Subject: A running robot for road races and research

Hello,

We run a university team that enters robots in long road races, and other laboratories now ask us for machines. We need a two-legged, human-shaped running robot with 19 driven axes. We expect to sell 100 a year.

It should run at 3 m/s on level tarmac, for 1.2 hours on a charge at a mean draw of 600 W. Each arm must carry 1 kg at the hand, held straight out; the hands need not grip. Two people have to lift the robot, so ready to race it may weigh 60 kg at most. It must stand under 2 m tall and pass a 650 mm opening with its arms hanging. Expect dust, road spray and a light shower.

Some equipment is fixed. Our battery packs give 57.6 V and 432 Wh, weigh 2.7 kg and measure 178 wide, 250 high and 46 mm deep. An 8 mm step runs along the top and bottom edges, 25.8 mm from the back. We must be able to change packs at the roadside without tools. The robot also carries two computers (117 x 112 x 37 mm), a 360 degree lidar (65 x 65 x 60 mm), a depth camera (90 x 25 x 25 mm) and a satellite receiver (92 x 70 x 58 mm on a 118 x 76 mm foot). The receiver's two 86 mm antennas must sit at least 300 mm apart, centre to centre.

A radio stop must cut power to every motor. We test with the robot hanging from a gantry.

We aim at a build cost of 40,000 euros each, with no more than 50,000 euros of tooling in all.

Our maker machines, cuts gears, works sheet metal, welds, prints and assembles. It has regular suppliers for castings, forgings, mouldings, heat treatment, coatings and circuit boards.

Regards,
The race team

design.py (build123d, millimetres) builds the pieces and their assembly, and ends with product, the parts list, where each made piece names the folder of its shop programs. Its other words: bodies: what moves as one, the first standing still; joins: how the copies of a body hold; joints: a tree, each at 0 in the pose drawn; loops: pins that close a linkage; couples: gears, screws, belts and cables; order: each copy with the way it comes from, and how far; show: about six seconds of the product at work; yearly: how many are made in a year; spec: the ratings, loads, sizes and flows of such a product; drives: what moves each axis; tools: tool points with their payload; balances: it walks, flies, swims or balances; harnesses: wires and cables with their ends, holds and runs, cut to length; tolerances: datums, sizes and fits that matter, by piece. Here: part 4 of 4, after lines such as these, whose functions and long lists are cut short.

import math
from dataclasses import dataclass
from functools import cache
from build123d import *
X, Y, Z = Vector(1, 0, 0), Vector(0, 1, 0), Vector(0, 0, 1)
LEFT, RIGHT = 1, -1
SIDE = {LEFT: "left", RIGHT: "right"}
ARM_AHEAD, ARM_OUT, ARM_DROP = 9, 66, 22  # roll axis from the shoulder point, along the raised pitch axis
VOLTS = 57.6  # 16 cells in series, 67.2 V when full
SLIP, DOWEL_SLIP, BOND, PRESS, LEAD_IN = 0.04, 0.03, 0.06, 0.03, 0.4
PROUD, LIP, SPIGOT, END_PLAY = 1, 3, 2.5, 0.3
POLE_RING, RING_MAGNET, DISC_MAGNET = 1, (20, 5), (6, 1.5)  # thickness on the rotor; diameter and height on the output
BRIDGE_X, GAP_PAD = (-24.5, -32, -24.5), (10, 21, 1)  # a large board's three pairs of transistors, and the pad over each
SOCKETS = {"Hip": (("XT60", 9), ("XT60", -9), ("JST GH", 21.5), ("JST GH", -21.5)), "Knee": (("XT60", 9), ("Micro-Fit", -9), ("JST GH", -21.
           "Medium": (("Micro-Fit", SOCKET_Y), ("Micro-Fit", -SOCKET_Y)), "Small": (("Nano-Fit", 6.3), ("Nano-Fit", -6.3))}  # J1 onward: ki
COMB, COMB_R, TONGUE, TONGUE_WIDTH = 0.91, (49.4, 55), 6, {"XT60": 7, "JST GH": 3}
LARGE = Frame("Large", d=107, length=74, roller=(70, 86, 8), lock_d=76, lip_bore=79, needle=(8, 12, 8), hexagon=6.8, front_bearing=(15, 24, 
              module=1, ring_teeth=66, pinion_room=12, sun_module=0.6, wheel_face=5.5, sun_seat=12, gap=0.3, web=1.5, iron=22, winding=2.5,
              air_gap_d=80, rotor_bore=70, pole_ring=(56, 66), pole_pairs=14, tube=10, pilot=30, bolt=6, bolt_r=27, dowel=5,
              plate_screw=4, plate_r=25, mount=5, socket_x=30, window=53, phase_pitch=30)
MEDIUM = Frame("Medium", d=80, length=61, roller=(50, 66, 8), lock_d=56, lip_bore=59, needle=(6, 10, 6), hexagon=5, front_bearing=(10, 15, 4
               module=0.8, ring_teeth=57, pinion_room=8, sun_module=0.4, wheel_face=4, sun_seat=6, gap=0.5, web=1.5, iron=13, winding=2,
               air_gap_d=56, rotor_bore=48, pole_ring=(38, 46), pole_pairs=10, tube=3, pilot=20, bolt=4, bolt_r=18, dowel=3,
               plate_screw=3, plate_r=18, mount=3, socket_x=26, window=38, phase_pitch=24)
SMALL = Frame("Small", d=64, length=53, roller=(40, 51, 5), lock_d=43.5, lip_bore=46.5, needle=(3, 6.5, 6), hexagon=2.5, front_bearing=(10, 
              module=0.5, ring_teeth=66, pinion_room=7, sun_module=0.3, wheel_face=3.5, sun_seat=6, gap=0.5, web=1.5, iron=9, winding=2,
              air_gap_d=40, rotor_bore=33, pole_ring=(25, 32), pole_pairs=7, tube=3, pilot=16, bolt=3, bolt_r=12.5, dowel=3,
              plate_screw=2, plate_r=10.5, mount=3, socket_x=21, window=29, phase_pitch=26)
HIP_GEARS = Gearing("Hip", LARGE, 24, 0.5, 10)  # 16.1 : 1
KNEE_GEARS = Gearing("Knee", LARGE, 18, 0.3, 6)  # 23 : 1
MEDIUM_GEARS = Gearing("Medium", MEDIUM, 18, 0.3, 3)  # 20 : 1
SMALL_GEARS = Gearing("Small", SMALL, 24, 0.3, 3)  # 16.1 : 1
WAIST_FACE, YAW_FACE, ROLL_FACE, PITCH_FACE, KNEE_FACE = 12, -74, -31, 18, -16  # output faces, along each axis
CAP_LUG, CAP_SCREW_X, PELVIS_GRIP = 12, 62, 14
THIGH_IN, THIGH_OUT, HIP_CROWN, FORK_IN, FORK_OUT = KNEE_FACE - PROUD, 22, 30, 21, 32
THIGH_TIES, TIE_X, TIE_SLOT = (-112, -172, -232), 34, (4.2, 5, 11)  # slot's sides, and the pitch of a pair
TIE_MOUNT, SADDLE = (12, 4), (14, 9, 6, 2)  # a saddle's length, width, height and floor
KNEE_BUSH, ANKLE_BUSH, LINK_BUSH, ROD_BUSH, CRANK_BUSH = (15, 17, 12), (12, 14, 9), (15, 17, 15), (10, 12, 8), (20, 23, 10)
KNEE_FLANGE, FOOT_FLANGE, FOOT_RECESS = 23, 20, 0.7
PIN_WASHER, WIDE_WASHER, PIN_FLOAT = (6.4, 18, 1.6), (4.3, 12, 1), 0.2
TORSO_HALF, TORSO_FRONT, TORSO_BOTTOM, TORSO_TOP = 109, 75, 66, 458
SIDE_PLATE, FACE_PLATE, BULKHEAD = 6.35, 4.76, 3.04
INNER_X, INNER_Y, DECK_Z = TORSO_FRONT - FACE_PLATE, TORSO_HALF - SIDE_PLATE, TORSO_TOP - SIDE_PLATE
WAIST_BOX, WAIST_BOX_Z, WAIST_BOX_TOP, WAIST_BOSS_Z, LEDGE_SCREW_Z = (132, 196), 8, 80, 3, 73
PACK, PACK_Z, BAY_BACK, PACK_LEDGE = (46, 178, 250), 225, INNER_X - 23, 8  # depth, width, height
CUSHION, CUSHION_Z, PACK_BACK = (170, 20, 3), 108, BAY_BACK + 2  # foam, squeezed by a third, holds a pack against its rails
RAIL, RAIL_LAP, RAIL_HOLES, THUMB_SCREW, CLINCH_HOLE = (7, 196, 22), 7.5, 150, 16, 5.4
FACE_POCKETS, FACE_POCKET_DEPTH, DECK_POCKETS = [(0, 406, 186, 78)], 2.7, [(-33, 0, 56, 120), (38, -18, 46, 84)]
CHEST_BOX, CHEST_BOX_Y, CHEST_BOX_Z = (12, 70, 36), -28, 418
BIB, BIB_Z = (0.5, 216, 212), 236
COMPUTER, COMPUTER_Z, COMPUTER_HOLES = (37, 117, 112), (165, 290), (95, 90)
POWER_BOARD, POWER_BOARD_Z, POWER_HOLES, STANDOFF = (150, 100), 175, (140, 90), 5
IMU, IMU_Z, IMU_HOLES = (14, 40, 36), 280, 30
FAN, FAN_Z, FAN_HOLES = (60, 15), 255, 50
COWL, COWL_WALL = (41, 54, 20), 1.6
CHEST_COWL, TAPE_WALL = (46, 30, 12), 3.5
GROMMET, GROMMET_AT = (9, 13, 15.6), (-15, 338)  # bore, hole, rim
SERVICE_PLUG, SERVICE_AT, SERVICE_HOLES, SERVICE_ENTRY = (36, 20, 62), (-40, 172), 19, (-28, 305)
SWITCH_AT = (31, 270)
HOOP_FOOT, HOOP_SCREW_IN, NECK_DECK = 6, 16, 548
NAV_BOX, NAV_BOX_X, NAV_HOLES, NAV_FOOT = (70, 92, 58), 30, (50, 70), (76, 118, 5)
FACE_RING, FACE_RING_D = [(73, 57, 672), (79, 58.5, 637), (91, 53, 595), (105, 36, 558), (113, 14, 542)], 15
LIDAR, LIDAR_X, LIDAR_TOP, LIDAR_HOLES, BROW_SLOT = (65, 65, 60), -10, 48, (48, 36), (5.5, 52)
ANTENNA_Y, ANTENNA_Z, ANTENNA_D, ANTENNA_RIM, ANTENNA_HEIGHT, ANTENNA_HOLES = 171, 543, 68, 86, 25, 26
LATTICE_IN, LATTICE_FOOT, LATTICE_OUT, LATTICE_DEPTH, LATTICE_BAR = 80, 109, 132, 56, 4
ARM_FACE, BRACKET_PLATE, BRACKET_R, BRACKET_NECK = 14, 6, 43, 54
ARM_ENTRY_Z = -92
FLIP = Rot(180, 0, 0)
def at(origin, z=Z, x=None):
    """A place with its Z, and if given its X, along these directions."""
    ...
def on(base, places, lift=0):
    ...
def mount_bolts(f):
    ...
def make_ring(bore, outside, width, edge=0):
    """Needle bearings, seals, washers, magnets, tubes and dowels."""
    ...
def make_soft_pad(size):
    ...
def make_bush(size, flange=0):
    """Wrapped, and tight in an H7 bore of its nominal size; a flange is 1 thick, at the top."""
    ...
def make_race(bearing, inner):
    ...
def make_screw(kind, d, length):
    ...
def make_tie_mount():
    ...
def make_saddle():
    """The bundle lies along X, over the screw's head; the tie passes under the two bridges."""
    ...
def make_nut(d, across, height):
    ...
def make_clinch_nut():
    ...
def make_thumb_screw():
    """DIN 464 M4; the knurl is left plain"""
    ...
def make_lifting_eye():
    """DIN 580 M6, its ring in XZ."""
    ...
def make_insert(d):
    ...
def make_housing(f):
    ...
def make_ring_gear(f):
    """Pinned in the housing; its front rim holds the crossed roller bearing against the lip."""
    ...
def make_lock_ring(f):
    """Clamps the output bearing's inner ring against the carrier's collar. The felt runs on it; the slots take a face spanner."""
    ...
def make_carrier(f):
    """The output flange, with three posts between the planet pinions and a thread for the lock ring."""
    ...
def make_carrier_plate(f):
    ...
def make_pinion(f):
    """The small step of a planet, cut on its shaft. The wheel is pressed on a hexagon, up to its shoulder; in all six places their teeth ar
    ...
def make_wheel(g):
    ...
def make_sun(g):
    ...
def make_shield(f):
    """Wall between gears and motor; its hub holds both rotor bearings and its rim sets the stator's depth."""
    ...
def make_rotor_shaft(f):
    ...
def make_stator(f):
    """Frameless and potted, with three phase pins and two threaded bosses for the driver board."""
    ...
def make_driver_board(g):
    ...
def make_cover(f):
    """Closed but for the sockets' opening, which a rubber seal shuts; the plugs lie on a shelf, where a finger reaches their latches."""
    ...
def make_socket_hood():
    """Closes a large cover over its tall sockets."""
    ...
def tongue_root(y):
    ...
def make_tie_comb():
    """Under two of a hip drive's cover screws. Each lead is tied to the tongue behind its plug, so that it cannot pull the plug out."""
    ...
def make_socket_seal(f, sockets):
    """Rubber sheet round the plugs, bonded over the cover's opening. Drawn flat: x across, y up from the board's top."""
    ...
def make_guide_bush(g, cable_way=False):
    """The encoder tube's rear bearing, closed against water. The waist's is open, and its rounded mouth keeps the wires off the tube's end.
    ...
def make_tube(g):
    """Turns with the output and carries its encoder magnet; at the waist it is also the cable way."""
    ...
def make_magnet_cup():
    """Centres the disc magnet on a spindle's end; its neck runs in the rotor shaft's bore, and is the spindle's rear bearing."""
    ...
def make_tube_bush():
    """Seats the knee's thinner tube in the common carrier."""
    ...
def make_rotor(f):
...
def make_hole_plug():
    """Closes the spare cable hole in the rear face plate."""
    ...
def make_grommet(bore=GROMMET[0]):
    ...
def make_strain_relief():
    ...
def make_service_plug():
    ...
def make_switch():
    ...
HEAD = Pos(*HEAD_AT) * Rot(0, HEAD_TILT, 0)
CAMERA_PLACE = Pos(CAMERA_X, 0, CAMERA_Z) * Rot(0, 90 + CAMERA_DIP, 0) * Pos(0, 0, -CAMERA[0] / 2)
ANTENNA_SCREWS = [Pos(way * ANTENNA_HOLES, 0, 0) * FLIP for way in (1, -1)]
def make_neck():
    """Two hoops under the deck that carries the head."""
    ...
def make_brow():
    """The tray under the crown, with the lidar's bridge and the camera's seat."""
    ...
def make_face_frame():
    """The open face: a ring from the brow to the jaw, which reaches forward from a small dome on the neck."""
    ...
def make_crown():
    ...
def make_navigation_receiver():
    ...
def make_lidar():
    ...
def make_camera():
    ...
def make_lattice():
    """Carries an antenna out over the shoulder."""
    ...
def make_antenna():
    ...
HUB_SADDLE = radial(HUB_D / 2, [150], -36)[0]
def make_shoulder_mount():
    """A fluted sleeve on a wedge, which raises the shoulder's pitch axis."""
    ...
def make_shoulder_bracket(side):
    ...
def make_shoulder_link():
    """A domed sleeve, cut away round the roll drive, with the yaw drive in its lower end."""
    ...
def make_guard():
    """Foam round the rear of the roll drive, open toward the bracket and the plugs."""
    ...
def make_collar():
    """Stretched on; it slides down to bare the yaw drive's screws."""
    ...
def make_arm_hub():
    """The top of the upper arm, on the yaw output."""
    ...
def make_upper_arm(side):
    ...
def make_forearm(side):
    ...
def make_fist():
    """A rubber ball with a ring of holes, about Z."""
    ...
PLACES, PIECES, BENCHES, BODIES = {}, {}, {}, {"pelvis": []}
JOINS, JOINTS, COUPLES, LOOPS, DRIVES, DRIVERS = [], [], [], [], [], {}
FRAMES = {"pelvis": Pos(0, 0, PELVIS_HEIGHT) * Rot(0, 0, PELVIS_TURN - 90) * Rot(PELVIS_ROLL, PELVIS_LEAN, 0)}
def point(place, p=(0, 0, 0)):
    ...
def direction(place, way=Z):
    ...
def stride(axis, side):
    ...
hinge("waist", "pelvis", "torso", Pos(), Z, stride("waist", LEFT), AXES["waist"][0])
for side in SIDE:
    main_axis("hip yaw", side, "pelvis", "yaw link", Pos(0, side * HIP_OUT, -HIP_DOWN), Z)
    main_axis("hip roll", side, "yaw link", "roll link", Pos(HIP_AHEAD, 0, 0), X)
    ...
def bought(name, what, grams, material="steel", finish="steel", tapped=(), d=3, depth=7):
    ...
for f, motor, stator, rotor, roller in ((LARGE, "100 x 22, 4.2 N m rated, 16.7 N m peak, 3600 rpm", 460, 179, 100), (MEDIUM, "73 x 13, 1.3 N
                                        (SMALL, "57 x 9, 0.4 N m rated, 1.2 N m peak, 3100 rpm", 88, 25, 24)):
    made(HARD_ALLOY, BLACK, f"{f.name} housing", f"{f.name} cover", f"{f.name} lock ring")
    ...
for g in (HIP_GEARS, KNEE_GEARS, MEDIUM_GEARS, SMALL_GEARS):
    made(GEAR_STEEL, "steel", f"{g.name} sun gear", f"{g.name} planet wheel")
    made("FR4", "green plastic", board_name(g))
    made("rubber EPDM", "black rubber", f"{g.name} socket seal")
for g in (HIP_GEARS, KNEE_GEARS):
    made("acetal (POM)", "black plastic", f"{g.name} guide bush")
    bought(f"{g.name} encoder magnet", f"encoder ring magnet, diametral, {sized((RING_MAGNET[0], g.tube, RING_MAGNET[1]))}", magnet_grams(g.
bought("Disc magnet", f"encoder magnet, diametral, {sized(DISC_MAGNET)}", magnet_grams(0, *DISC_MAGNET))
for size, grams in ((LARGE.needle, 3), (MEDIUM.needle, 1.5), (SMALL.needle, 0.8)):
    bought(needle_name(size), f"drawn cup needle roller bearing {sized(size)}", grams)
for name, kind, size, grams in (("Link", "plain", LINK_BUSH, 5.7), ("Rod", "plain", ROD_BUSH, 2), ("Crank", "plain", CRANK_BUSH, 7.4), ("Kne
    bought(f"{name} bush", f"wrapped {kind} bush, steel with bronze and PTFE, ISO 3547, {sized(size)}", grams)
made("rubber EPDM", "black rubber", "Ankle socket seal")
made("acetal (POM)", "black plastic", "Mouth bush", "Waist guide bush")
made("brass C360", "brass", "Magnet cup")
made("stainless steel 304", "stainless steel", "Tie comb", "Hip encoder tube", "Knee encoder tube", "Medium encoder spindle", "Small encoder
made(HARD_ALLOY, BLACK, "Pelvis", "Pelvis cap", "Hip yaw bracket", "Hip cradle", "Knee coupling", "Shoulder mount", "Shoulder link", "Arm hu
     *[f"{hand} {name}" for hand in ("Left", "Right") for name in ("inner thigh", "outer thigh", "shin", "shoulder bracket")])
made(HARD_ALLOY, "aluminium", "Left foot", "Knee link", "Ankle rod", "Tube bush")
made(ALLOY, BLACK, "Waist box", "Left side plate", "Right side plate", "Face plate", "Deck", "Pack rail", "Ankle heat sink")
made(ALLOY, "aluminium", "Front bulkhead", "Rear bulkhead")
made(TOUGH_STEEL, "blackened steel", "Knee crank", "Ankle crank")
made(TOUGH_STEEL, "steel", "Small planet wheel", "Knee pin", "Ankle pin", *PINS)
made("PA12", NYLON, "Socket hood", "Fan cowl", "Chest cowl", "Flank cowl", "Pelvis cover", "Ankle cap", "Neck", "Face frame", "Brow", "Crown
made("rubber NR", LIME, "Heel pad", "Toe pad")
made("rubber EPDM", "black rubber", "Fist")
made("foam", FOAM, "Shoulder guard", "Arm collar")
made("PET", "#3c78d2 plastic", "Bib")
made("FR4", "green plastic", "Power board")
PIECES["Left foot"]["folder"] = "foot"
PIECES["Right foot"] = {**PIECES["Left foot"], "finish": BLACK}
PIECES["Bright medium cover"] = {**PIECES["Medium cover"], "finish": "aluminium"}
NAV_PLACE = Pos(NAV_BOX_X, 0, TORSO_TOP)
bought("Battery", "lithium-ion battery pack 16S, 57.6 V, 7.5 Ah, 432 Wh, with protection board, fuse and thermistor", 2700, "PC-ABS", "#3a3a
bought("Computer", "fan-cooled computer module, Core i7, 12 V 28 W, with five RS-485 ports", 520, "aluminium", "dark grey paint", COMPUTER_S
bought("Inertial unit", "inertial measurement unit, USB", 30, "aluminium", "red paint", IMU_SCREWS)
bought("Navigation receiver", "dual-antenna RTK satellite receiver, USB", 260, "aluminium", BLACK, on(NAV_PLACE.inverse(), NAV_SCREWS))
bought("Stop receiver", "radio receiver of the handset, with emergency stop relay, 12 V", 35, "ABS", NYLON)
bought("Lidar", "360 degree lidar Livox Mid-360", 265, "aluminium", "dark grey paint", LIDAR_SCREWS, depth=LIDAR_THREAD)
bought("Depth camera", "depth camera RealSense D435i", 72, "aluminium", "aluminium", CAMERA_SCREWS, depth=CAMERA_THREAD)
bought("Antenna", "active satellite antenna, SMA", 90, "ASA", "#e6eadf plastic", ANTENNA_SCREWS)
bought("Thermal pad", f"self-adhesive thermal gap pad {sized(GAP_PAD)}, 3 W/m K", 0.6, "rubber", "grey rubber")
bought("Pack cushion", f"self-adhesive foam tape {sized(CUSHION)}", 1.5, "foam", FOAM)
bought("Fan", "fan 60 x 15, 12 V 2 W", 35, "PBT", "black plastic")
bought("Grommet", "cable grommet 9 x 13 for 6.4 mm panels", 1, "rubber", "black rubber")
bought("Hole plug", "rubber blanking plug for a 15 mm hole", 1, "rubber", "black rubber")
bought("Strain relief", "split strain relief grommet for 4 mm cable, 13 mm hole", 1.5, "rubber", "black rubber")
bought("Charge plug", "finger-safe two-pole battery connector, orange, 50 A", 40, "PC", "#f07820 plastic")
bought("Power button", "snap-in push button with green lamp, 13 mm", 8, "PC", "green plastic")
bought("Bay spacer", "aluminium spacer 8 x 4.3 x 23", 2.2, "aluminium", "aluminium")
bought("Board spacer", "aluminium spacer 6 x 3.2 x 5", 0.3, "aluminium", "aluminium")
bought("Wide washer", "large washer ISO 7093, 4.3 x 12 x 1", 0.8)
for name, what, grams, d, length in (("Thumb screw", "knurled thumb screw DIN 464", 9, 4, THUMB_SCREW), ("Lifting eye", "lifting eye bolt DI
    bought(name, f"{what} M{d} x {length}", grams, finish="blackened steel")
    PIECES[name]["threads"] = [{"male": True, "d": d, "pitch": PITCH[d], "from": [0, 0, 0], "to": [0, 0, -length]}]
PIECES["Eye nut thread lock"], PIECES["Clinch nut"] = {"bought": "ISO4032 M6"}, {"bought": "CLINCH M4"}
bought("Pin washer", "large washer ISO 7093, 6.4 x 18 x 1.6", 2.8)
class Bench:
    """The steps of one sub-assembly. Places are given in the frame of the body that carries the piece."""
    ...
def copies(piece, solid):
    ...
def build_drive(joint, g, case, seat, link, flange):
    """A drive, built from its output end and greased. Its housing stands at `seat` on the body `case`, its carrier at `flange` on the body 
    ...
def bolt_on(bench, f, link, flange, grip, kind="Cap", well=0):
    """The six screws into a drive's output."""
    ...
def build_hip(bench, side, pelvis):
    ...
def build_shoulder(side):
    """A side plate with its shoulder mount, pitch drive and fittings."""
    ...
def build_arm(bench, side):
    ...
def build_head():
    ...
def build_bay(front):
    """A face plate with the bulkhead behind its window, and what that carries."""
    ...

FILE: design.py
def build_robot():
    bench = Bench()
    drive, _ = build_drive("waist", HIP_GEARS, "torso", WAIST_DRIVE, "pelvis", WAIST_DRIVE)
    bench.fit(drive, "torso", Z)
    bench.put("Waist box", "torso", way=-Z)
    bench.screws("Cap", 5, 12, "torso", on(WAIST_DRIVE, mount_bolts(LARGE)), 4)
    hips = Bench("pelvis with bush")
    pelvis = hips.put("Pelvis", "pelvis")
    hips.put("Mouth bush", "pelvis", Pos(0, 0, WAIST_FACE + SPIGOT), press=pelvis)
    bench.fit(hips, "pelvis", -Z)
    bolt_on(bench, LARGE, "pelvis", WAIST_DRIVE, PELVIS_GRIP, well=70)
    for side in SIDE:
        build_hip(bench, side, pelvis)
    bench.put("Pelvis cover", "pelvis", way=X, travel=50)
    bench.screws("Cap", 4, 12, "pelvis", BUMPER_SCREWS, 6)
    for side in SIDE:
        bench.fit(build_shoulder(side), "torso", Y * side)
        bench.screws("Button", 5, 12, "torso", side_screws(LEDGE_SCREW_Z, side), SIDE_PLATE)
    deck = Bench("deck with receiver")
    deck.put("Deck", "torso", Pos(0, 0, DECK_Z))
    deck.put("Navigation receiver", "torso", NAV_PLACE)
    deck.screws("Button", 3, 12, "torso", NAV_SCREWS, SIDE_PLATE)
    deck.several("Lifting eye", "torso", LIFTING_EYES)
    deck.several("Eye nut thread lock", "torso", [place * FLIP for place in on(Pos(), LIFTING_EYES, -SIDE_PLATE)])
    bench.fit(deck, "torso", Z)
    bench.screws("Button", 3, 12, "torso", both_ways(side_screws(DECK_MID, LEFT)), SIDE_PLATE)
    bench.fit(build_head(), "torso", Z)
    for place in HOOP_SCREWS:
        bench.screws("Cap", 4, 12, "torso", [place], HOOP_FOOT)
    for turn in (Pos(), HALF_TURN):
        mast, place = Bench(f"antenna mast {len(PLACES.get('Antenna', [])) + 1}"), turn * Pos(0, ANTENNA_Y, ANTENNA_Z)
        mast.put("Antenna bracket", "torso", turn)
        mast.put("Antenna", "torso", place)
        mast.screws("Cap", 3, 10, "torso", on(place, ANTENNA_SCREWS), LATTICE_BAR, lock="nylon patch")
        bench.fit(mast, "torso", Z, 40)
        bench.screws("Cap", 4, 12, "torso", on(turn, BRACKET_SCREWS), 6)
    for front in (False, True):
        bay, turn = build_bay(front)
        bench.fit(bay, "torso", direction(turn, X))
        bench.screws("Button", 3, 10, "torso", on(turn, EDGE_SCREWS + face_screws(DECK_MID)), FACE_PLATE)
        bench.screws("Button", 5, 12, "torso", on(turn, face_screws(LEDGE_SCREW_Z)), FACE_PLATE)
        pack = bench.put("Battery", "torso", turn * at((PACK_BACK, 0, PACK_Z), X, Y))
        for rail in on(turn, RAIL_PLACES):
            bench.put("Pack rail", "torso", rail)
            bench.several("Thumb screw", "torso", on(rail, RAIL_SCREWS, RAIL[0]))
    bench.put("Stop receiver", "torso", at((TORSO_FRONT, CHEST_BOX_Y, CHEST_BOX_Z), X, Y), glue="Face plate-2")  # double-sided tape
    bench.put("Bib", "torso", at((PACK_BACK + PACK[0], 0, BIB_Z), X, Y), glue=pack)  # double-sided tape
    for side in SIDE:
        build_arm(bench, side)
    return bench.steps


ORDER = build_robot()


# ======== Wiring
# VBAT   57.6 V from two packs, each through a 30 A fuse and a switch that opens on more than 15 A of charge; 10 A in all when jogging. The charge plug joins it through 10 A.
# VM     VBAT behind the power board's switch, which the stop receiver's contact holds on: a stop cuts every drive.
#        Each leg and the waist 20 A (1.15 kW without end; the drives share out 50 A for a stride's push), each ankle and each arm 5 A slow.
# 12 V   two 40 W converters behind the power button. A: motion computer, stop receiver, fan, lamp. B: vision computer, lidar.
# 5 V    from the computers' USB ports: inertial unit, depth camera, navigation receiver and its antennas.
# Each motor's pins, and both its encoders, are on the driver board in its drive. There are no brakes: when VM goes, each board shorts its motor's windings.
# Five chains carry VM, and RS-485 on a twisted pair with 120 ohm at both ends, from drive to drive:
# waist; hip yaw, roll, pitch, knee, ankle; shoulder pitch, roll, yaw, elbow.

BUSES = ("left leg", "right leg", "waist", "left arm", "right arm")
POWER_SOCKETS = {use: f"J{k + 1}" for k, use in enumerate((
    "front battery", "rear battery", "charger", *BUSES, "left leg bus", "right leg bus", "waist bus", "buses", "motion computer", "vision computer", "lidar", "fan", "stop receiver", "button"))}
HARNESSES, PAIR_D, LEAD_D, TRUNK_D, PLUG_LEAD = [], 1.9, {"XT60": 7.9, "JST GH": 2.4, "Micro-Fit": 4.6}, 7.6, (13.5, 21)
bought("Tie saddle", "screw-down cable tie saddle 14 x 9, heat-stabilised", 0.6, "PA6", "black plastic")
bought("Tie mount", "self-adhesive cable tie mount 12 x 12", 0.5, "PA6", "black plastic")


def power_board(use):
    return {"board": "Power board-1", "ref": POWER_SOCKETS[use], "keyed": "by length and label"}


def socket(joint, ref, **more):
    return {"board": DRIVERS[joint]["board"], "ref": ref, "keyed": "in and out are in parallel", **more}


def port(copy, plug, place, **more):
    """A plug on a unit of the torso; it comes out along the Z of this place."""
    place = FRAMES["torso"] * place
    return {"on": copy, "by": plug, "at": point(place), "out": direction(place), "row": direction(place, X), **more}


def route(body, *points, side=LEFT):
    return [point(FRAMES[body], (x, side * y, z)) for x, y, z in points]


def tie(body, on_copy, spot, normal, along, d, side=LEFT):
    """A tie mount stuck to a face, and the hold of a bundle of this diameter on it."""
    place = at(*(Vector(x, side * y, z) for x, y, z in (spot, normal, along)))
    mount = BENCHES[on_copy].put("Tie mount", body, place, travel=6, glue=on_copy)  # self-adhesive
    return {"tie": mount, "at": point(FRAMES[body] * place, (0, 0, TIE_MOUNT[1] + d / 2)), "along": direction(FRAMES[body] * place, X)}


def saddle(body, on_copy, place):
    """A tie saddle screwed to a link. Gives the hold of a bundle on it, from its diameter and how far it lies to the side."""
    mount, frame = BENCHES[on_copy].put("Tie saddle", body, place, travel=8), FRAMES[body] * place
    BENCHES[on_copy].screws("Button", 3, 6, body, [place], SADDLE[3], well=SADDLE[2], lock="nylon patch")
    return lambda d, aside=0: {"tie": mount, "at": point(frame, (0, aside, SADDLE[2] + d / 2)), "along": direction(frame, X)}


def comb_tie(joint, ref):
    """A tie round the tongue behind this socket of a hip drive; odd sockets take the leads that come in."""
    (kind, y), frame = SOCKETS["Hip"][int(ref[1]) - 1], DRIVERS[joint]["frame"]
    return {"tie": DRIVERS[joint]["comb"], "at": point(frame, (tongue_root(y) + TONGUE / 2, y, LARGE.sill + COMB + LEAD_D[kind] / 2)), "along": direction(frame, X * (-1) ** int(ref[1]))}


def by_drive(joint, *points):
    return [point(DRIVERS[joint]["frame"], p) for p in points]


def harness(name, ends, runs, holds=None, after=None, **conductors):
    HARNESSES.append({"name": name.capitalize(), "ends": ends, "holds": holds or {}, "runs": runs, **conductors, **({"after": after} if after else {})})


def sleeved(*via):
    return {"via": list(via), "cover": "braid"}


def rail(limb, line):
    return f"{limb.upper().replace(' ', '_')}_{line}"


def supply(a, b, size, amps, limb=None, pins=((2, 1), (2, 1))):
    nets = (f"{rail(limb, 'V')}>VM" if limb else "VM", "GND")
    return [[net, f"{a}.{p}", f"{b}.{q}", f"{size} {colour}", amps] for net, p, q, colour in zip(nets, *pins, ("red", "black"))]


def pair(a, b, nets, pins, kind="twisted pair", d=PAIR_D):
    return {"kind": f"black 2x0.14 {kind} robot cable", "d": d, "from": a, "to": b, "cores": [[net, str(p), str(q), colour, 0.05] for net, p, q, colour in zip(nets, *pins, ("white", "blue"))]}


def bus(a, b, limb=None, pins=((1, 2), (1, 2)), **cable):
    return [pair(a, b, [f"{rail(limb, line)}>BUS_{line}" if limb else f"BUS_{line}" for line in "AB"], pins, **cable)]


def leg_hop(first, second, way, after=None):
    """Supply and bus between two large drives, each tied behind the plug that it leaves; `way` gives the loop, its far hold and the lead from there, for the first and the second."""
    for k, (name, out, back, conductors) in enumerate((("supply", "J2", "J1", {"wires": supply("a", "b", "AWG14 silicone", 20)}), ("bus", "J4", "J3", {"cables": bus("a", "b", d=LEAD_D["JST GH"])}))):
        loop, hold, lead = way(k, back)
        runs = [["a", PLUG_LEAD[k], "near"], ["near", *loop, "far"] if k else sleeved("near", *loop, "far"), ["far", *lead, "b"]]
        late = {"after": f"@{second} drive"} if after else {}
        harness(f"{second} {name}", {"a": socket(first, out), "b": socket(second, back, **late)}, runs, {"near": comb_tie(first, out), "far": hold | late}, after, **conductors)


def thin_hop(name, a, b, via, limb=None, size="AWG22 silicone", **more):
    """Supply and bus in one braid and one plug, behind a 5 A fuse."""
    harness(name, {"a": a, "b": b}, [sleeved("a", *via, "b")], wires=supply("a", "b", size, 5, limb, [(1, 2)] * 2), cables=bus("a", "b", limb if limb in BUSES else None, [(3, 4)] * 2), **more)


def in_torso(steps):
    """Points of the torso among the lengths and holds of a run."""
    return [route("torso", step)[0] if isinstance(step, (tuple, list)) else step for step in steps]


def behind_face(side, d, beside=0):
    """A tie round the face frame, which hides the head's cables."""
    above, (x, y, z), below = (Vector(x, side * y, z) for x, y, z in FACE_RING[1:4])
    return {"t": {"tie": "Face frame-1", "at": point(FRAMES["torso"], (x - (FACE_RING_D + d) / 2 - 0.8, y + beside, z)), "along": direction(FRAMES["torso"], (below - above).normalized())}}


def ready_made(name, kind, d, a, b, length, points, amps=0.5, after="@rear bay", holds=None):
    harness(name, {"a": a, "b": b}, [["a", length, *in_torso(points), "b"]], holds, after, cables=[{"kind": kind, "d": d, "from": "a", "to": "b", "amps": amps}])


def from_board(use, far, length, points, size, amps, *nets, holds=None):
    wires = [[net, f"a.{k + 1}", f"b.{k + 1}", f"{size} {'black' if net.endswith(('GND', 'RETURN')) else 'red' if k < 2 else 'yellow'}", amps] for k, net in enumerate(nets)]
    harness(use, {"a": power_board(use) | {"fitted_in_place": use in ("charger", "button")}, "b": far}, [sleeved("a", length, *in_torso(points), "b")], holds, "@rear bay", wires=wires)


def wire_leg(side):
    s = SIDE[side]
    yaw, roll, pitch, knee, ankle = (f"{s} {axis}" for axis in ("hip yaw", "hip roll", "hip pitch", "knee", "ankle"))
    via, thigh, inner = lambda body, *points: route(f"{s} {body}", *points, side=side), f"{s} thigh", f"{s.title()} inner thigh-1"
    loops = {LEFT: ((385, 400), (260, 290), (350, 360)), RIGHT: ((395, 400), (265, 290), (335, 385))}[side]
    leg_hop(yaw, roll, lambda k, back: ([loops[0][k], *route(f"{s} yaw link", (-95, 9 + 13 * k, 160), (-128, 4, 70 - 10 * k), (-148, -6 - 13 * k, -45), (-128, -9 - 13 * k, -88))], comb_tie(roll, back), [PLUG_LEAD[k]]),
            after=DRIVERS[yaw]["seal"])
    leg_hop(roll, pitch, lambda k, back: ([loops[1][k], *via("yaw link", (-80, -10, -105 - 8 * k), (-30, -25, -128 - 8 * k), (20, -45, -105 - 8 * k))], comb_tie(pitch, back), [PLUG_LEAD[k]]))

    d, (x, y, z) = LEAD_D["Micro-Fit"], KNEE_SADDLE.position
    lug = [saddle(thigh, f"Knee coupling-{1 + (side == RIGHT)}", coupling_flange(side) * FLIP * coupling_saddle(way)) for way in (-1, 1)]

    def hip_loop(k, _):
        """Hangs under the hip, is tied to a saddle on the coupling's lug, and turns back to its plug."""
        lead = by_drive(knee, *([(60, 31, 13), (49, 37, 30), (50, 30, 55), (53, 14, 68)], [(56, -31, 15), (46, -36, 30), (46, -34, 54), (45, -24, 69)])[k])
        hold = lug[k](LEAD_D["JST GH"], 2.3) if k else lug[k](LEAD_D["XT60"])
        return [loops[2][k], *via("roll link", (0, -62, -105), (0, -25, -150 - 8 * k), (-8, 28, -100))], hold, [(108, 102)[k], *lead]

    leg_hop(pitch, knee, hip_loop)
    ties = {f"t{k}": {"tie": inner, "at": via("thigh", (TIE_X, THIGH_IN - d / 2, z))[0], "along": direction(FRAMES[thigh], -Z)} for k, z in enumerate(THIGH_TIES)}
    ties |= {"hip": lug[1](d, -1.2), "knee": saddle(thigh, inner, at((x, side * y, z), -Y * side, -Z))(d)}
    spacing = THIGH_TIES[0] - THIGH_TIES[1] + 1
    down = [60, *by_drive(knee, (54, -13, 66)), "hip", {LEFT: 95, RIGHT: 65}[side], "t0", spacing, "t1", spacing, "t2", 131, "knee", 155]
    thin_hop(f"{ankle} cable", socket(knee, "J2"), socket(ankle, "J1"), down, "ankle", "AWG20 silicone", holds=ties)


def wire_arm(side):
    s = SIDE[side]
    pitch, roll, yaw, elbow = (f"{s} {axis}" for axis in ("shoulder pitch", "shoulder roll", "shoulder yaw", "elbow"))
    via = lambda body, *points: route(body if body == "torso" else f"{s} {body}", *points, side=side)
    x, z = GROMMET_AT
    thin_hop(f"{pitch} cable", power_board(f"{s} arm"), socket(pitch, "J1"), [170, *via("torso", (-30, 34, 330)), "t", 110, *via("torso", (-60, 52, 425), (-58, 76, 434))], f"{s} arm",
            holds={"t": tie("torso", "Face plate-1", (-INNER_X - FACE_POCKET_DEPTH, 42, 385), X, Z, 4.5, side)}, after="@rear bay")
    thin_hop(f"{roll} cable", socket(pitch, "J2"), socket(roll, "J1", fitted_in_place=True),
            [145, *via("torso", (-54, 82, 410), (-30, 74, 362), (x, 86, z)), "g", 245, *via("torso", (x, 135, z - 12), (x - 10, 175, z - 10))],
            holds={"g": {"by": f"Strain relief-{1 + (side == RIGHT)}", "at": via("torso", (x, EDGE_Y, z))[0], "along": direction(FRAMES["torso"], Y * side)}}, after=f"@{s} flank")
    thin_hop(f"{yaw} cable", socket(roll, "J2"), socket(yaw, "J1"), [95, *via("shoulder", (-48, 28, -48), (-52, 40, -20)), "t", 165, *via("shoulder link", (-58, 35, -25), (-68, 15, -75))],
            holds={"t": tie(f"{s} shoulder", DRIVERS[roll]["cover"], (ARM_AHEAD + ARM_FACE - MEDIUM.length, ARM_OUT, -ARM_DROP), -X, (0, 0.8, -0.6), 4.5, side)})
    thin_hop(f"{elbow} cable", socket(yaw, "J2"), socket(elbow, "J1"),
            [228, *via("shoulder link", (-66, -10, -100), (-68, 0, -140)), *route(f"{s} upper arm", (-46, 22, -8)), "t", 174, *route(f"{s} upper arm", (-37, 8, -68)), *via("upper arm", (-24, 0, ARM_ENTRY_Z), (0, 0, -118), (0, -15, -155))],
            holds={"t": saddle(f"{s} upper arm", f"Arm hub-{1 + (side == RIGHT)}", HUB_SADDLE)(4.2)})


def wire_trunk():
    """Both legs' feeds go down the waist drive's hollow shaft, between two rounded bushes, as loose wires and screened pairs that take its twist."""
    ends, runs, wires, cables, late = {}, [], [], [], {"after": "@rear bay"}
    holds = {"top": tie("torso", DRIVERS["waist"]["cover"], (39, 0, WAIST_FACE + LARGE.length), Z, -X, TRUNK_D), "foot": saddle("pelvis", "Pelvis-1", PELVIS_SADDLE)(TRUNK_D)}
    for side, s in SIDE.items():
        beside = {"after": DRIVERS[f"{s} hip yaw"]["seal"]}  # each yaw drive is plugged in beside its saddle, before it slides under the torso
        ends |= {f"{s} a": power_board(f"{s} leg") | late, f"{s} c": power_board(f"{s} leg bus") | late,
                 f"{s} b": socket(f"{s} hip yaw", "J1", fitted_in_place=True, **beside), f"{s} d": socket(f"{s} hip yaw", "J3", fitted_in_place=True, **beside)}
        for k, (near, far, ref) in enumerate((("a", "b", "J1"), ("c", "d", "J3"))):
            upper, lower = {LEFT: [(145, 130), (160, 135)], RIGHT: [(145, 145), (170, 160)]}[side][k]
            holds[f"{s} {ref}"] = comb_tie(f"{s} hip yaw", ref) | beside
            runs += [[f"{s} {near}", upper, *route("torso", (-18, 38 + 8 * k, 98), (25, 38 + 8 * k, 97), (60, 20, 95), side=side), "top"],
                     sleeved("foot", lower, *route("pelvis", (-82 - 4 * k, 18, -18), (-84 - 4 * k, 55, -4 - 6 * k), side=side), f"{s} {ref}"), [f"{s} {ref}", PLUG_LEAD[k], f"{s} {far}"]]
        wires += supply(f"{s} a", f"{s} b", "AWG12 PTFE", 20, f"{s} leg")
        cables += bus(f"{s} c", f"{s} d", f"{s} leg", kind="screened twisted pair")
    shaft = ["top", 308, *route("torso", (14, 0, 103)), *route("pelvis", (0, 0, 86), (0, 0, 15), (2, 0, -55), (-25, 0, -84), (-62, 0, -82)), "foot"]
    harness("legs' trunk", ends, [*runs, shaft], holds, "@pelvis with bush", wires=wires, cables=cables)
    for name, ref, length, conductors in (("waist", "J1", 165, {"wires": supply("a", "b", "AWG14 silicone", 20, "waist")}), ("waist bus", "J3", 175, {"cables": bus("a", "b", "waist")})):
        harness(name, {"a": power_board(name), "b": socket("waist", ref)}, [["a", length, *route("torso", (-48, 10, 94), (-48, 55, 84), (-25, 78, 82)), "b"]], after="@rear bay", **conductors)


def wire_torso():
    middle, flank, top = BAY_BACK - BULKHEAD - COMPUTER[0] / 2, COMPUTER[1] / 2, COMPUTER_Z[1] + COMPUTER[2] / 2
    motion = lambda plug, side, z: port("Computer-1", plug, at((middle, side * flank, z), Y * side, X))
    vision = lambda plug, y: port("Computer-2", plug, at((middle, y, top), Z, X))
    head = lambda *points: [point(HEAD, p) for p in points]
    lidar = lambda y: port("Lidar-1", "lead", HEAD * at((LIDAR_X - LIDAR[0] / 2, y, 32), (-1, 0, -1), Y))  # one M12 socket with a splitter cable
    for use, pack, x, y, length in (("front battery", "Battery-2", PACK_BACK, -72, 170), ("rear battery", "Battery-1", -PACK_BACK, 56, 120)):  # slack to draw a pack out and unplug it
        from_board(use, port(pack, "XT60", at((x, y, 310), (-x, 0, 0), Y)), length, [(-12, y, 285)], "AWG12 silicone", 30, rail(use, "RETURN"), rail(use, "V"))
    (x, z), (plug_x, plug_z) = SERVICE_ENTRY, SERVICE_AT
    from_board("charger", port("Charge plug-1", "lead", at((plug_x, -TORSO_HALF - 10, plug_z + SERVICE_PLUG[2] / 2), Z, X)), 375,
               [(-30, -72, 100), (-30, -88, 130), (x, -86, z - 20), (x, -EDGE_Y, z), (x, -126, z - 20)], "AWG16 silicone", 10, "GND", rail("charger", "V"))
    from_board("motion computer", motion("Micro-Fit 1x2", RIGHT, 205), 135, [(-15, -30, 255), (0, -72, 235)], "AWG20 silicone", 2.4, "+12V_A", "GND")
    from_board("vision computer", vision("Micro-Fit 1x2", 45), 180, [(-12, 28, 270), (-6, 42, 360)], "AWG20 silicone", 2.4, "+12V_B", "GND")
    harness("buses", {"a": power_board("buses"), "b": motion("JST GH 10", RIGHT, 180)}, [["a", 165, *route("torso", (-15, -8, 246), (-5, -50, 215), (5, -78, 185)), "b"]], after="@rear bay",
            cables=[pair("a", "b", [rail(limb, line) for line in "AB"], [(2 * k + 1, 2 * k + 2)] * 2) for k, limb in enumerate(BUSES)])
    from_board("lidar", lidar(-18), 495, [(-6, 10, 225), (-10, -10, 350), (-28, -14, 455), (-15, -32, 535), (52, -42, 562), "t", 200, *head((7, -56, 0), (-15, -44, 30), (-58, -36, 20))],
               "AWG24 silicone", 0.6, "+12V_B", "GND", holds=behind_face(RIGHT, 3.3, -1.7))
    from_board("fan", port("Fan-1", "lead", at((-15, INNER_Y - 8, FAN_Z - FAN[0] / 2), -Z, X)), 85, [(-10, 60, 192)], "AWG26", 0.2, "+12V_A", "GND")
    from_board("stop receiver", port("Stop receiver-1", "JST XH 4", at((TORSO_FRONT, CHEST_BOX_Y, CHEST_BOX_Z), -X, Y)), 295, [(-4, -14, 225), (-4, -28, 360), (20, -34, 415)], "AWG26", 0.2, "+12V_A", "GND", "RUN", "GND")
    from_board("button", port("Power button-1", "lead", at((SWITCH_AT[0], 18 - TORSO_HALF, SWITCH_AT[1]), Y, Z)), 130, [(-10, -50, 195), (10, -70, 255)], "AWG26", 0.02, "ON", "GND", "LAMP", "GND")
    ready_made("computer link", "black slim Cat6", 3.2, motion("RJ45", LEFT, 195), vision("RJ45", 25), 400, [(18, 94, 212), (20, 72, 250), (22, 70, 380), (22, 45, 398)])
    ready_made("inertial unit", "black USB cable", 3, port("Inertial unit-1", "USB-C", at((10 - BAY_BACK, IMU[1] / 2, IMU_Z), Y, Z)), motion("USB-C", LEFT, 165), 180, [(-28, 70, 262), (-20, 82, 200), (5, 94, 168)])
    ready_made("lidar link", "black slim Cat6", 3.2, lidar(-10), vision("RJ45", -20), 220,
               [*head((-64, -30, 18), (-15, -42, 38), (7, -51, 0)), "t", 325, (52, -39, 566), (-12, -29, 540), (-22, -8, 455), (10, -16, 400)], holds=behind_face(RIGHT, 3.2, 1.7))
    ready_made("camera", "black USB cable", 3, port("Depth camera-1", "USB-C", HEAD * CAMERA_PLACE * at((0, 40.5, 0), -Z, X)), vision("USB-C", 10), 175,
               [*head((8, 44, 52), (-12, 43, 34), (7, 52, 0)), "t", 330, (52, 41, 562), (-14, 30, 538), (-20, 2, 455), (10, 10, 400)], after="Depth camera-1", holds=behind_face(LEFT, 3))
    ready_made("navigation", "black USB cable", 3, port("Navigation receiver-1", "USB-C", at((NAV_BOX_X - NAV_BOX[0] / 2, 28, TORSO_TOP + 46), -X, Y)), vision("USB-C", -4), 175, [(-40, 22, 485), (-30, 14, 455), (5, 0, 405)])
    for k, side in enumerate(SIDE):
        ready_made(f"{SIDE[side]} antenna", "coax", 2.5, port(f"Antenna-{k + 1}", "SMA", at((0, side * ANTENNA_Y, ANTENNA_Z), -Z, X), exit=direction(FRAMES["torso"], -Y * side)),
                   port("Navigation receiver-1", "SMA", at((8, side * NAV_BOX[1] / 2, TORSO_TOP + 36), Y * side, X)), 125, [], 0.05, None)


wire_torso()
wire_trunk()
for side in SIDE:
    wire_leg(side)
    wire_arm(side)


if __name__ == "__main__":
    assembly = Compound(children=[
        *copies("Large housing", make_housing(LARGE)),  # Large housing
        *copies("Large carrier", make_carrier(LARGE)),  # Large carrier
        *copies("Large lock ring", make_lock_ring(LARGE)),  # Large lock ring
        *copies("Large output seal", make_output_seal(LARGE)),  # Large output seal
        *copies("Large ring gear", make_ring_gear(LARGE)),  # Large ring gear
        *copies("Large carrier plate", make_carrier_plate(LARGE)),  # Large carrier plate
        *copies("Large planet pinion", make_pinion(LARGE)),  # Large planet pinion
        *copies("Hip planet wheel", make_wheel(HIP_GEARS)),  # Hip planet wheel
        *copies("Large shield", make_shield(LARGE)),  # Large shield
        *copies("Large rotor shaft", make_rotor_shaft(LARGE)),  # Large rotor shaft
        *copies("Hip sun gear", make_sun(HIP_GEARS)),  # Hip sun gear
        *copies("Hip encoder tube", make_tube(HIP_GEARS)),  # Hip encoder tube
        *copies("Large driver board", make_driver_board(HIP_GEARS)),  # Large driver board
        *copies("Large cover", make_cover(LARGE)),  # Large cover
        *copies("Hip guide bush", make_guide_bush(HIP_GEARS)),  # Hip guide bush
        *copies("Waist guide bush", make_guide_bush(HIP_GEARS, cable_way=True)),  # Waist guide bush
        *copies("Socket hood", make_socket_hood()),  # Socket hood
        *copies("Hip socket seal", make_socket_seal(LARGE, SOCKETS["Hip"])),  # Hip socket seal
        *copies("Waist box", make_waist_box()),  # Waist box
        *copies("Pelvis", make_pelvis()),  # Pelvis
        *copies("Mouth bush", make_mouth_bush()),  # Mouth bush
        *copies("Tie comb", make_tie_comb()),  # Tie comb
        *copies("Pelvis cap", make_pelvis_cap()),  # Pelvis cap
        *copies("Hip yaw bracket", make_yaw_bracket()),  # Hip yaw bracket
        *copies("Hip cradle", make_hip_cradle()),  # Hip cradle
        *copies("Knee coupling", make_knee_coupling()),  # Knee coupling
        *copies("Left shin", make_shin(LEFT)),  # Left shin
        *copies("Ankle rod", make_ankle_rod()),  # Ankle rod
        *copies("Left foot", make_foot()),  # Left foot
        *copies("Heel pad", make_heel_pad()),  # Heel pad
        *copies("Toe pad", make_toe_pad()),  # Toe pad
        *copies("Foot pin", make_pin("Foot pin")),  # Foot pin
        *copies("Ankle pin", make_ankle_pin()),  # Ankle pin
        *copies("Medium housing", make_housing(MEDIUM)),  # Medium housing
        *copies("Medium carrier", make_carrier(MEDIUM)),  # Medium carrier
        *copies("Medium lock ring", make_lock_ring(MEDIUM)),  # Medium lock ring
        *copies("Medium output seal", make_output_seal(MEDIUM)),  # Medium output seal
        *copies("Medium ring gear", make_ring_gear(MEDIUM)),  # Medium ring gear
        *copies("Medium carrier plate", make_carrier_plate(MEDIUM)),  # Medium carrier plate
        *copies("Medium planet pinion", make_pinion(MEDIUM)),  # Medium planet pinion
        *copies("Medium planet wheel", make_wheel(MEDIUM_GEARS)),  # Medium planet wheel
        *copies("Medium shield", make_shield(MEDIUM)),  # Medium shield
        *copies("Medium rotor shaft", make_rotor_shaft(MEDIUM)),  # Medium rotor shaft
        *copies("Medium sun gear", make_sun(MEDIUM_GEARS)),  # Medium sun gear
        *copies("Medium encoder spindle", make_tube(MEDIUM_GEARS)),  # Medium encoder spindle
        *copies("Magnet cup", make_magnet_cup()),  # Magnet cup
        *copies("Medium driver board", make_driver_board(MEDIUM_GEARS)),  # Medium driver board
        *copies("Bright medium cover", make_cover(MEDIUM)),  # Bright medium cover
        *copies("Ankle socket seal", make_socket_seal(MEDIUM, SOCKETS["Medium"][:1])),  # Ankle socket seal
        *copies("Ankle heat sink", make_ankle_sink()),  # Ankle heat sink
        *copies("Ankle crank", make_ankle_crank()),  # Ankle crank
        *copies("Ankle cap", make_ankle_cap()),  # Ankle cap
        *copies("Knee link", make_knee_link()),  # Knee link
        *copies("Shin pin", make_pin("Shin pin")),  # Shin pin
        *copies("Knee planet wheel", make_wheel(KNEE_GEARS)),  # Knee planet wheel
        *copies("Knee sun gear", make_sun(KNEE_GEARS)),  # Knee sun gear
        *copies("Tube bush", make_tube_bush()),  # Tube bush
        *copies("Knee encoder tube", make_tube(KNEE_GEARS)),  # Knee encoder tube
        *copies("Knee driver board", make_driver_board(KNEE_GEARS)),  # Knee driver board
        *copies("Knee guide bush", make_guide_bush(KNEE_GEARS)),  # Knee guide bush
        *copies("Knee socket seal", make_socket_seal(LARGE, SOCKETS["Knee"])),  # Knee socket seal
        *copies("Left inner thigh", make_thigh(LEFT, outer=False)),  # Left inner thigh
        *copies("Knee crank", make_knee_crank()),  # Knee crank
        *copies("Crank pin", make_pin("Crank pin")),  # Crank pin
        *copies("Left outer thigh", make_thigh(LEFT, outer=True)),  # Left outer thigh
        *copies("Knee pin", make_knee_pin()),  # Knee pin
        *copies("Right shin", make_shin(RIGHT)),  # Right shin
        *copies("Right foot", make_foot()),  # Right foot
        *copies("Medium cover", make_cover(MEDIUM)),  # Medium cover
        *copies("Right inner thigh", make_thigh(RIGHT, outer=False)),  # Right inner thigh
        *copies("Right outer thigh", make_thigh(RIGHT, outer=True)),  # Right outer thigh
        *copies("Pelvis cover", make_bumper()),  # Pelvis cover
        *copies("Shoulder mount", make_shoulder_mount()),  # Shoulder mount
        *copies("Medium socket seal", make_socket_seal(MEDIUM, SOCKETS["Medium"])),  # Medium socket seal
        *copies("Left side plate", make_side_plate(LEFT)),  # Left side plate
        *copies("Fan cowl", make_fan_cowl()),  # Fan cowl
        *copies("Chest cowl", make_vent_cowl(CHEST_COWL)),  # Chest cowl
        *copies("Flank cowl", make_vent_cowl(COWL)),  # Flank cowl
        *copies("Right side plate", make_side_plate(RIGHT)),  # Right side plate
        *copies("Deck", make_deck()),  # Deck
        *copies("Brow", make_brow()),  # Brow
        *copies("Face frame", make_face_frame()),  # Face frame
        *copies("Crown", make_crown()),  # Crown
        *copies("Neck", make_neck()),  # Neck
        *copies("Antenna bracket", make_lattice()),  # Antenna bracket
        *copies("Rear bulkhead", make_bulkhead(front=False)),  # Rear bulkhead
        *copies("Power board", make_power_board()),  # Power board
        *copies("Face plate", make_face_plate()),  # Face plate
        *copies("Pack rail", make_pack_rail()),  # Pack rail
        *copies("Front bulkhead", make_bulkhead(front=True)),  # Front bulkhead
        *copies("Bib", make_bib()),  # Bib
        *copies("Left shoulder bracket", make_shoulder_bracket(LEFT)),  # Left shoulder bracket
        *copies("Shoulder guard", make_guard()),  # Shoulder guard
        *copies("Shoulder link", make_shoulder_link()),  # Shoulder link
        *copies("Small housing", make_housing(SMALL)),  # Small housing
        *copies("Small carrier", make_carrier(SMALL)),  # Small carrier
        *copies("Small lock ring", make_lock_ring(SMALL)),  # Small lock ring
        *copies("Small output seal", make_output_seal(SMALL)),  # Small output seal
        *copies("Small ring gear", make_ring_gear(SMALL)),  # Small ring gear
        *copies("Small carrier plate", make_carrier_plate(SMALL)),  # Small carrier plate
        *copies("Small planet pinion", make_pinion(SMALL)),  # Small planet pinion
        *copies("Small planet wheel", make_wheel(SMALL_GEARS)),  # Small planet wheel
        *copies("Small shield", make_shield(SMALL)),  # Small shield
        *copies("Small rotor shaft", make_rotor_shaft(SMALL)),  # Small rotor shaft
        *copies("Small sun gear", make_sun(SMALL_GEARS)),  # Small sun gear
        *copies("Small encoder spindle", make_tube(SMALL_GEARS)),  # Small encoder spindle
        *copies("Small driver board", make_driver_board(SMALL_GEARS)),  # Small driver board
        *copies("Small cover", make_cover(SMALL)),  # Small cover
        *copies("Small socket seal", make_socket_seal(SMALL, SOCKETS["Small"])),  # Small socket seal
        *copies("Arm collar", make_collar()),  # Arm collar
        *copies("Arm hub", make_arm_hub()),  # Arm hub
        *copies("Left upper arm", make_upper_arm(LEFT)),  # Left upper arm
        *copies("Left forearm", make_forearm(LEFT)),  # Left forearm
        *copies("Fist", make_fist()),  # Fist
        *copies("Right shoulder bracket", make_shoulder_bracket(RIGHT)),  # Right shoulder bracket
        *copies("Right upper arm", make_upper_arm(RIGHT)),  # Right upper arm
        *copies("Right forearm", make_forearm(RIGHT)),  # Right forearm
        *copies("Large output bearing outer ring", make_race(LARGE.roller, inner=False)),  # Large output bearing outer ring
        *copies("Large output bearing inner ring", make_race(LARGE.roller, inner=True)),  # Large output bearing inner ring
        *copies("Needle bearing HN0808", make_ring(*LARGE.needle)),  # Needle bearing HN0808
        *copies("Rotor bearing 6802 outer ring", make_race(LARGE.front_bearing, inner=False)),  # Rotor bearing 6802 outer ring
        *copies("Rotor bearing 6802 inner ring", make_race(LARGE.front_bearing, inner=True)),  # Rotor bearing 6802 inner ring
        *copies("Rotor bearing 6803 outer ring", make_race(LARGE.rear_bearing, inner=False)),  # Rotor bearing 6803 outer ring
        *copies("Rotor bearing 6803 inner ring", make_race(LARGE.rear_bearing, inner=True)),  # Rotor bearing 6803 inner ring
        *copies("Large rotor", make_rotor(LARGE)),  # Large rotor
        *copies("Large pole ring", make_ring(*LARGE.pole_ring, POLE_RING)),  # Large pole ring
        *copies("Large stator", make_stator(LARGE)),  # Large stator
        *copies("Hip encoder magnet", make_ring(HIP_GEARS.tube + BOND, *RING_MAGNET)),  # Hip encoder magnet
        *copies("Thermal pad", make_soft_pad(GAP_PAD)),  # Thermal pad
        *copies("Knee bush", make_bush(KNEE_BUSH, KNEE_FLANGE)),  # Knee bush
        *copies("Rod bush", make_bush(ROD_BUSH)),  # Rod bush
        *copies("Ankle bush", make_bush(ANKLE_BUSH, FOOT_FLANGE)),  # Ankle bush
        *copies("Wide washer", make_ring(*WIDE_WASHER)),  # Wide washer
        *copies("Pin washer", make_ring(*PIN_WASHER)),  # Pin washer
        *copies("Medium output bearing outer ring", make_race(MEDIUM.roller, inner=False)),  # Medium output bearing outer ring
        *copies("Medium output bearing inner ring", make_race(MEDIUM.roller, inner=True)),  # Medium output bearing inner ring
        *copies("Needle bearing HK0606", make_ring(*MEDIUM.needle)),  # Needle bearing HK0606
        *copies("Rotor bearing 6700 outer ring", make_race(SMALL.front_bearing, inner=False)),  # Rotor bearing 6700 outer ring
        *copies("Rotor bearing 6700 inner ring", make_race(SMALL.front_bearing, inner=True)),  # Rotor bearing 6700 inner ring
        *copies("Rotor bearing 6701 outer ring", make_race(SMALL.rear_bearing, inner=False)),  # Rotor bearing 6701 outer ring
        *copies("Rotor bearing 6701 inner ring", make_race(SMALL.rear_bearing, inner=True)),  # Rotor bearing 6701 inner ring
        *copies("Medium rotor", make_rotor(MEDIUM)),  # Medium rotor
        *copies("Medium pole ring", make_ring(*MEDIUM.pole_ring, POLE_RING)),  # Medium pole ring
        *copies("Medium stator", make_stator(MEDIUM)),  # Medium stator
        *copies("Disc magnet", make_ring(0, *DISC_MAGNET)),  # Disc magnet
        *copies("Link bush", make_bush(LINK_BUSH)),  # Link bush
        *copies("Knee encoder magnet", make_ring(KNEE_GEARS.tube + BOND, *RING_MAGNET)),  # Knee encoder magnet
        *copies("Crank bush", make_bush(CRANK_BUSH)),  # Crank bush
        *copies("Strain relief", make_strain_relief()),  # Strain relief
        *copies("Fan", make_fan()),  # Fan
        *copies("Grommet", make_grommet()),  # Grommet
        *copies("Hole plug", make_hole_plug()),  # Hole plug
        *copies("Charge plug", make_service_plug()),  # Charge plug
        *copies("Power button", make_switch()),  # Power button
        *copies("Navigation receiver", make_navigation_receiver()),  # Navigation receiver

        *copies("Lifting eye", make_lifting_eye()),  # Lifting eye
        *copies("Eye nut thread lock", make_nut(6, 10, 5.2)),  # Eye nut thread lock
        *copies("Lidar", make_lidar()),  # Lidar
        *copies("Depth camera", make_camera()),  # Depth camera
        *copies("Antenna", make_antenna()),  # Antenna
        *copies("Inertial unit", make_unit(IMU, IMU_SCREWS)),  # Inertial unit
        *copies("Board spacer", make_ring(3.2, 6, STANDOFF)),  # Board spacer
        *copies("Pack cushion", make_soft_pad(CUSHION)),  # Pack cushion
        *copies("Bay spacer", make_ring(4.3, 8, INNER_X - BAY_BACK)),  # Bay spacer
        *copies("Clinch nut", make_clinch_nut()),  # Clinch nut
        *copies("Battery", make_pack()),  # Battery
        *copies("Thumb screw", make_thumb_screw()),  # Thumb screw
        *copies("Computer", make_unit(COMPUTER, COMPUTER_SCREWS)),  # Computer
        *copies("Stop receiver", make_unit(CHEST_BOX)),  # Stop receiver
        *copies("Small output bearing outer ring", make_race(SMALL.roller, inner=False)),  # Small output bearing outer ring
        *copies("Small output bearing inner ring", make_race(SMALL.roller, inner=True)),  # Small output bearing inner ring
        *copies("Needle bearing HK0306", make_ring(*SMALL.needle)),  # Needle bearing HK0306
        *copies("Small rotor", make_rotor(SMALL)),  # Small rotor
        *copies("Small pole ring", make_ring(*SMALL.pole_ring, POLE_RING)),  # Small pole ring
        *copies("Small stator", make_stator(SMALL)),  # Small stator
        *copies("Tie mount", make_tie_mount()),  # Tie mount
        *copies("Tie saddle", make_saddle()),  # Tie saddle
        *copies("Button screw M3x10 thread lock", make_screw("Button", 3, 10)),  # Button screw M3x10 thread lock
        *copies("Button screw M3x12 thread lock", make_screw("Button", 3, 12)),  # Button screw M3x12 thread lock
        *copies("Button screw M3x6 nylon patch", make_screw("Button", 3, 6)),  # Button screw M3x6 nylon patch
        *copies("Button screw M4x12 thread lock", make_screw("Button", 4, 12)),  # Button screw M4x12 thread lock
        *copies("Button screw M4x6 thread lock", make_screw("Button", 4, 6)),  # Button screw M4x6 thread lock
        *copies("Button screw M5x12 thread lock", make_screw("Button", 5, 12)),  # Button screw M5x12 thread lock
        *copies("Button screw M6x10 thread lock", make_screw("Button", 6, 10)),  # Button screw M6x10 thread lock
        *copies("Cap screw M2x6 nylon patch", make_screw("Cap", 2, 6)),  # Cap screw M2x6 nylon patch
        *copies("Cap screw M2x6 thread lock", make_screw("Cap", 2, 6)),  # Cap screw M2x6 thread lock
        *copies("Cap screw M2x8 thread lock", make_screw("Cap", 2, 8)),  # Cap screw M2x8 thread lock
        *copies("Cap screw M3x10 nylon patch", make_screw("Cap", 3, 10)),  # Cap screw M3x10 nylon patch
        *copies("Cap screw M3x10 thread lock", make_screw("Cap", 3, 10)),  # Cap screw M3x10 thread lock
        *copies("Cap screw M3x16 nylon patch", make_screw("Cap", 3, 16)),  # Cap screw M3x16 nylon patch
        *copies("Cap screw M3x25 thread lock", make_screw("Cap", 3, 25)),  # Cap screw M3x25 thread lock
        *copies("Cap screw M3x6 thread lock", make_screw("Cap", 3, 6)),  # Cap screw M3x6 thread lock
        *copies("Cap screw M3x8 thread lock", make_screw("Cap", 3, 8)),  # Cap screw M3x8 thread lock
        *copies("Cap screw M4x12 thread lock", make_screw("Cap", 4, 12)),  # Cap screw M4x12 thread lock
        *copies("Cap screw M4x16 thread lock", make_screw("Cap", 4, 16)),  # Cap screw M4x16 thread lock
        *copies("Cap screw M4x20 thread lock", make_screw("Cap", 4, 20)),  # Cap screw M4x20 thread lock
        *copies("Cap screw M4x35 thread lock", make_screw("Cap", 4, 35)),  # Cap screw M4x35 thread lock
        *copies("Cap screw M4x6 thread lock", make_screw("Cap", 4, 6)),  # Cap screw M4x6 thread lock
        *copies("Cap screw M5x12 thread lock", make_screw("Cap", 5, 12)),  # Cap screw M5x12 thread lock
        *copies("Cap screw M5x16 thread lock", make_screw("Cap", 5, 16)),  # Cap screw M5x16 thread lock
        *copies("Cap screw M5x20 thread lock", make_screw("Cap", 5, 20)),  # Cap screw M5x20 thread lock
        *copies("Cap screw M6x16 thread lock", make_screw("Cap", 6, 16)),  # Cap screw M6x16 thread lock
        *copies("Cap screw M6x25 thread lock", make_screw("Cap", 6, 25)),  # Cap screw M6x25 thread lock
        *copies("Dowel 3x10", make_ring(0, 3, 10)),  # Dowel 3x10
        *copies("Dowel 3x6", make_ring(0, 3, 6)),  # Dowel 3x6
        *copies("Dowel 4x10", make_ring(0, 4, 10)),  # Dowel 4x10
        *copies("Dowel 5x10", make_ring(0, 5, 10)),  # Dowel 5x10
        *copies("Dowel 5x16", make_ring(0, 5, 16)),  # Dowel 5x16
        *copies("Insert M3", make_insert(3)),  # Insert M3
        *copies("Insert M4", make_insert(4)),  # Insert M4
        *copies("Sunk screw M3x8 thread lock", make_screw("Sunk", 3, 8)),  # Sunk screw M3x8 thread lock
        *copies("Sunk screw M4x12 thread lock", make_screw("Sunk", 4, 12)),  # Sunk screw M4x12 thread lock
        *copies("Sunk screw M5x12 thread lock", make_screw("Sunk", 5, 12)),  # Sunk screw M5x12 thread lock
        *copies("Sunk screw M6x16 thread lock", make_screw("Sunk", 6, 16)),  # Sunk screw M6x16 thread lock
    ])


def pose(**angles):
    names = lambda axis: [axis] if axis == "waist" else [f"{s} {axis}" for s in SIDE.values()]
    return {name: angle - stride(key.replace("_", " "), side) for key, pair in angles.items() for name, side, angle in zip(names(key.replace("_", " ")), SIDE, pair)}


RUN = [
    pose(waist=(12,), hip_yaw=(6, -4), hip_roll=(0, 6), hip_pitch=(-62, 22), knee=(105, 25), ankle=(-10, 22), shoulder_pitch=(50, -35), shoulder_roll=(24, -18), shoulder_yaw=(-5, 20), elbow=(-10, -45)),
    pose(waist=(-7,), hip_yaw=(9, -14), hip_roll=(-8, -1), hip_pitch=(-32, 8), knee=(52, 92), ankle=(-22, 5), shoulder_pitch=(20, 20), shoulder_roll=(26, -26), shoulder_yaw=(-8, 8), elbow=(-15, -28)),
    pose(waist=(-12,), hip_yaw=(4, -6), hip_roll=(-6, 0), hip_pitch=(22, -62), knee=(25, 105), ankle=(22, -10), shoulder_pitch=(-35, 50), shoulder_roll=(18, -24), shoulder_yaw=(-20, 5), elbow=(-45, -10)),
    {drive["joint"]: 0 for drive in DRIVES},
]

product = {
    "name": "Running bipedal humanoid robot",
    "yearly": 100,
    "pieces": PIECES,
    "bodies": BODIES,
    "joins": JOINS,
    "joints": JOINTS,
    "loops": LOOPS,
    "couples": COUPLES,
    "drives": DRIVES,
    "tools": [{"on": f"Fist-{k + 1}", "at": point(place), "payload_kg": 1} for k, place in enumerate(PLACES["Fist"])],
    "harnesses": HARNESSES,
    "order": ORDER,
    "tolerances": {"together": [[f"{s.title()} inner thigh", f"{s.title()} outer thigh"] for s in SIDE.values()]},
    "balances": True,  # under power only
    "show": [{"move": move, "seconds": 0.75} for move in RUN * 2],
    "spec": {"grams": 55000, "volts": VOLTS, "watts": 600, "run_hours": 1.2},
}
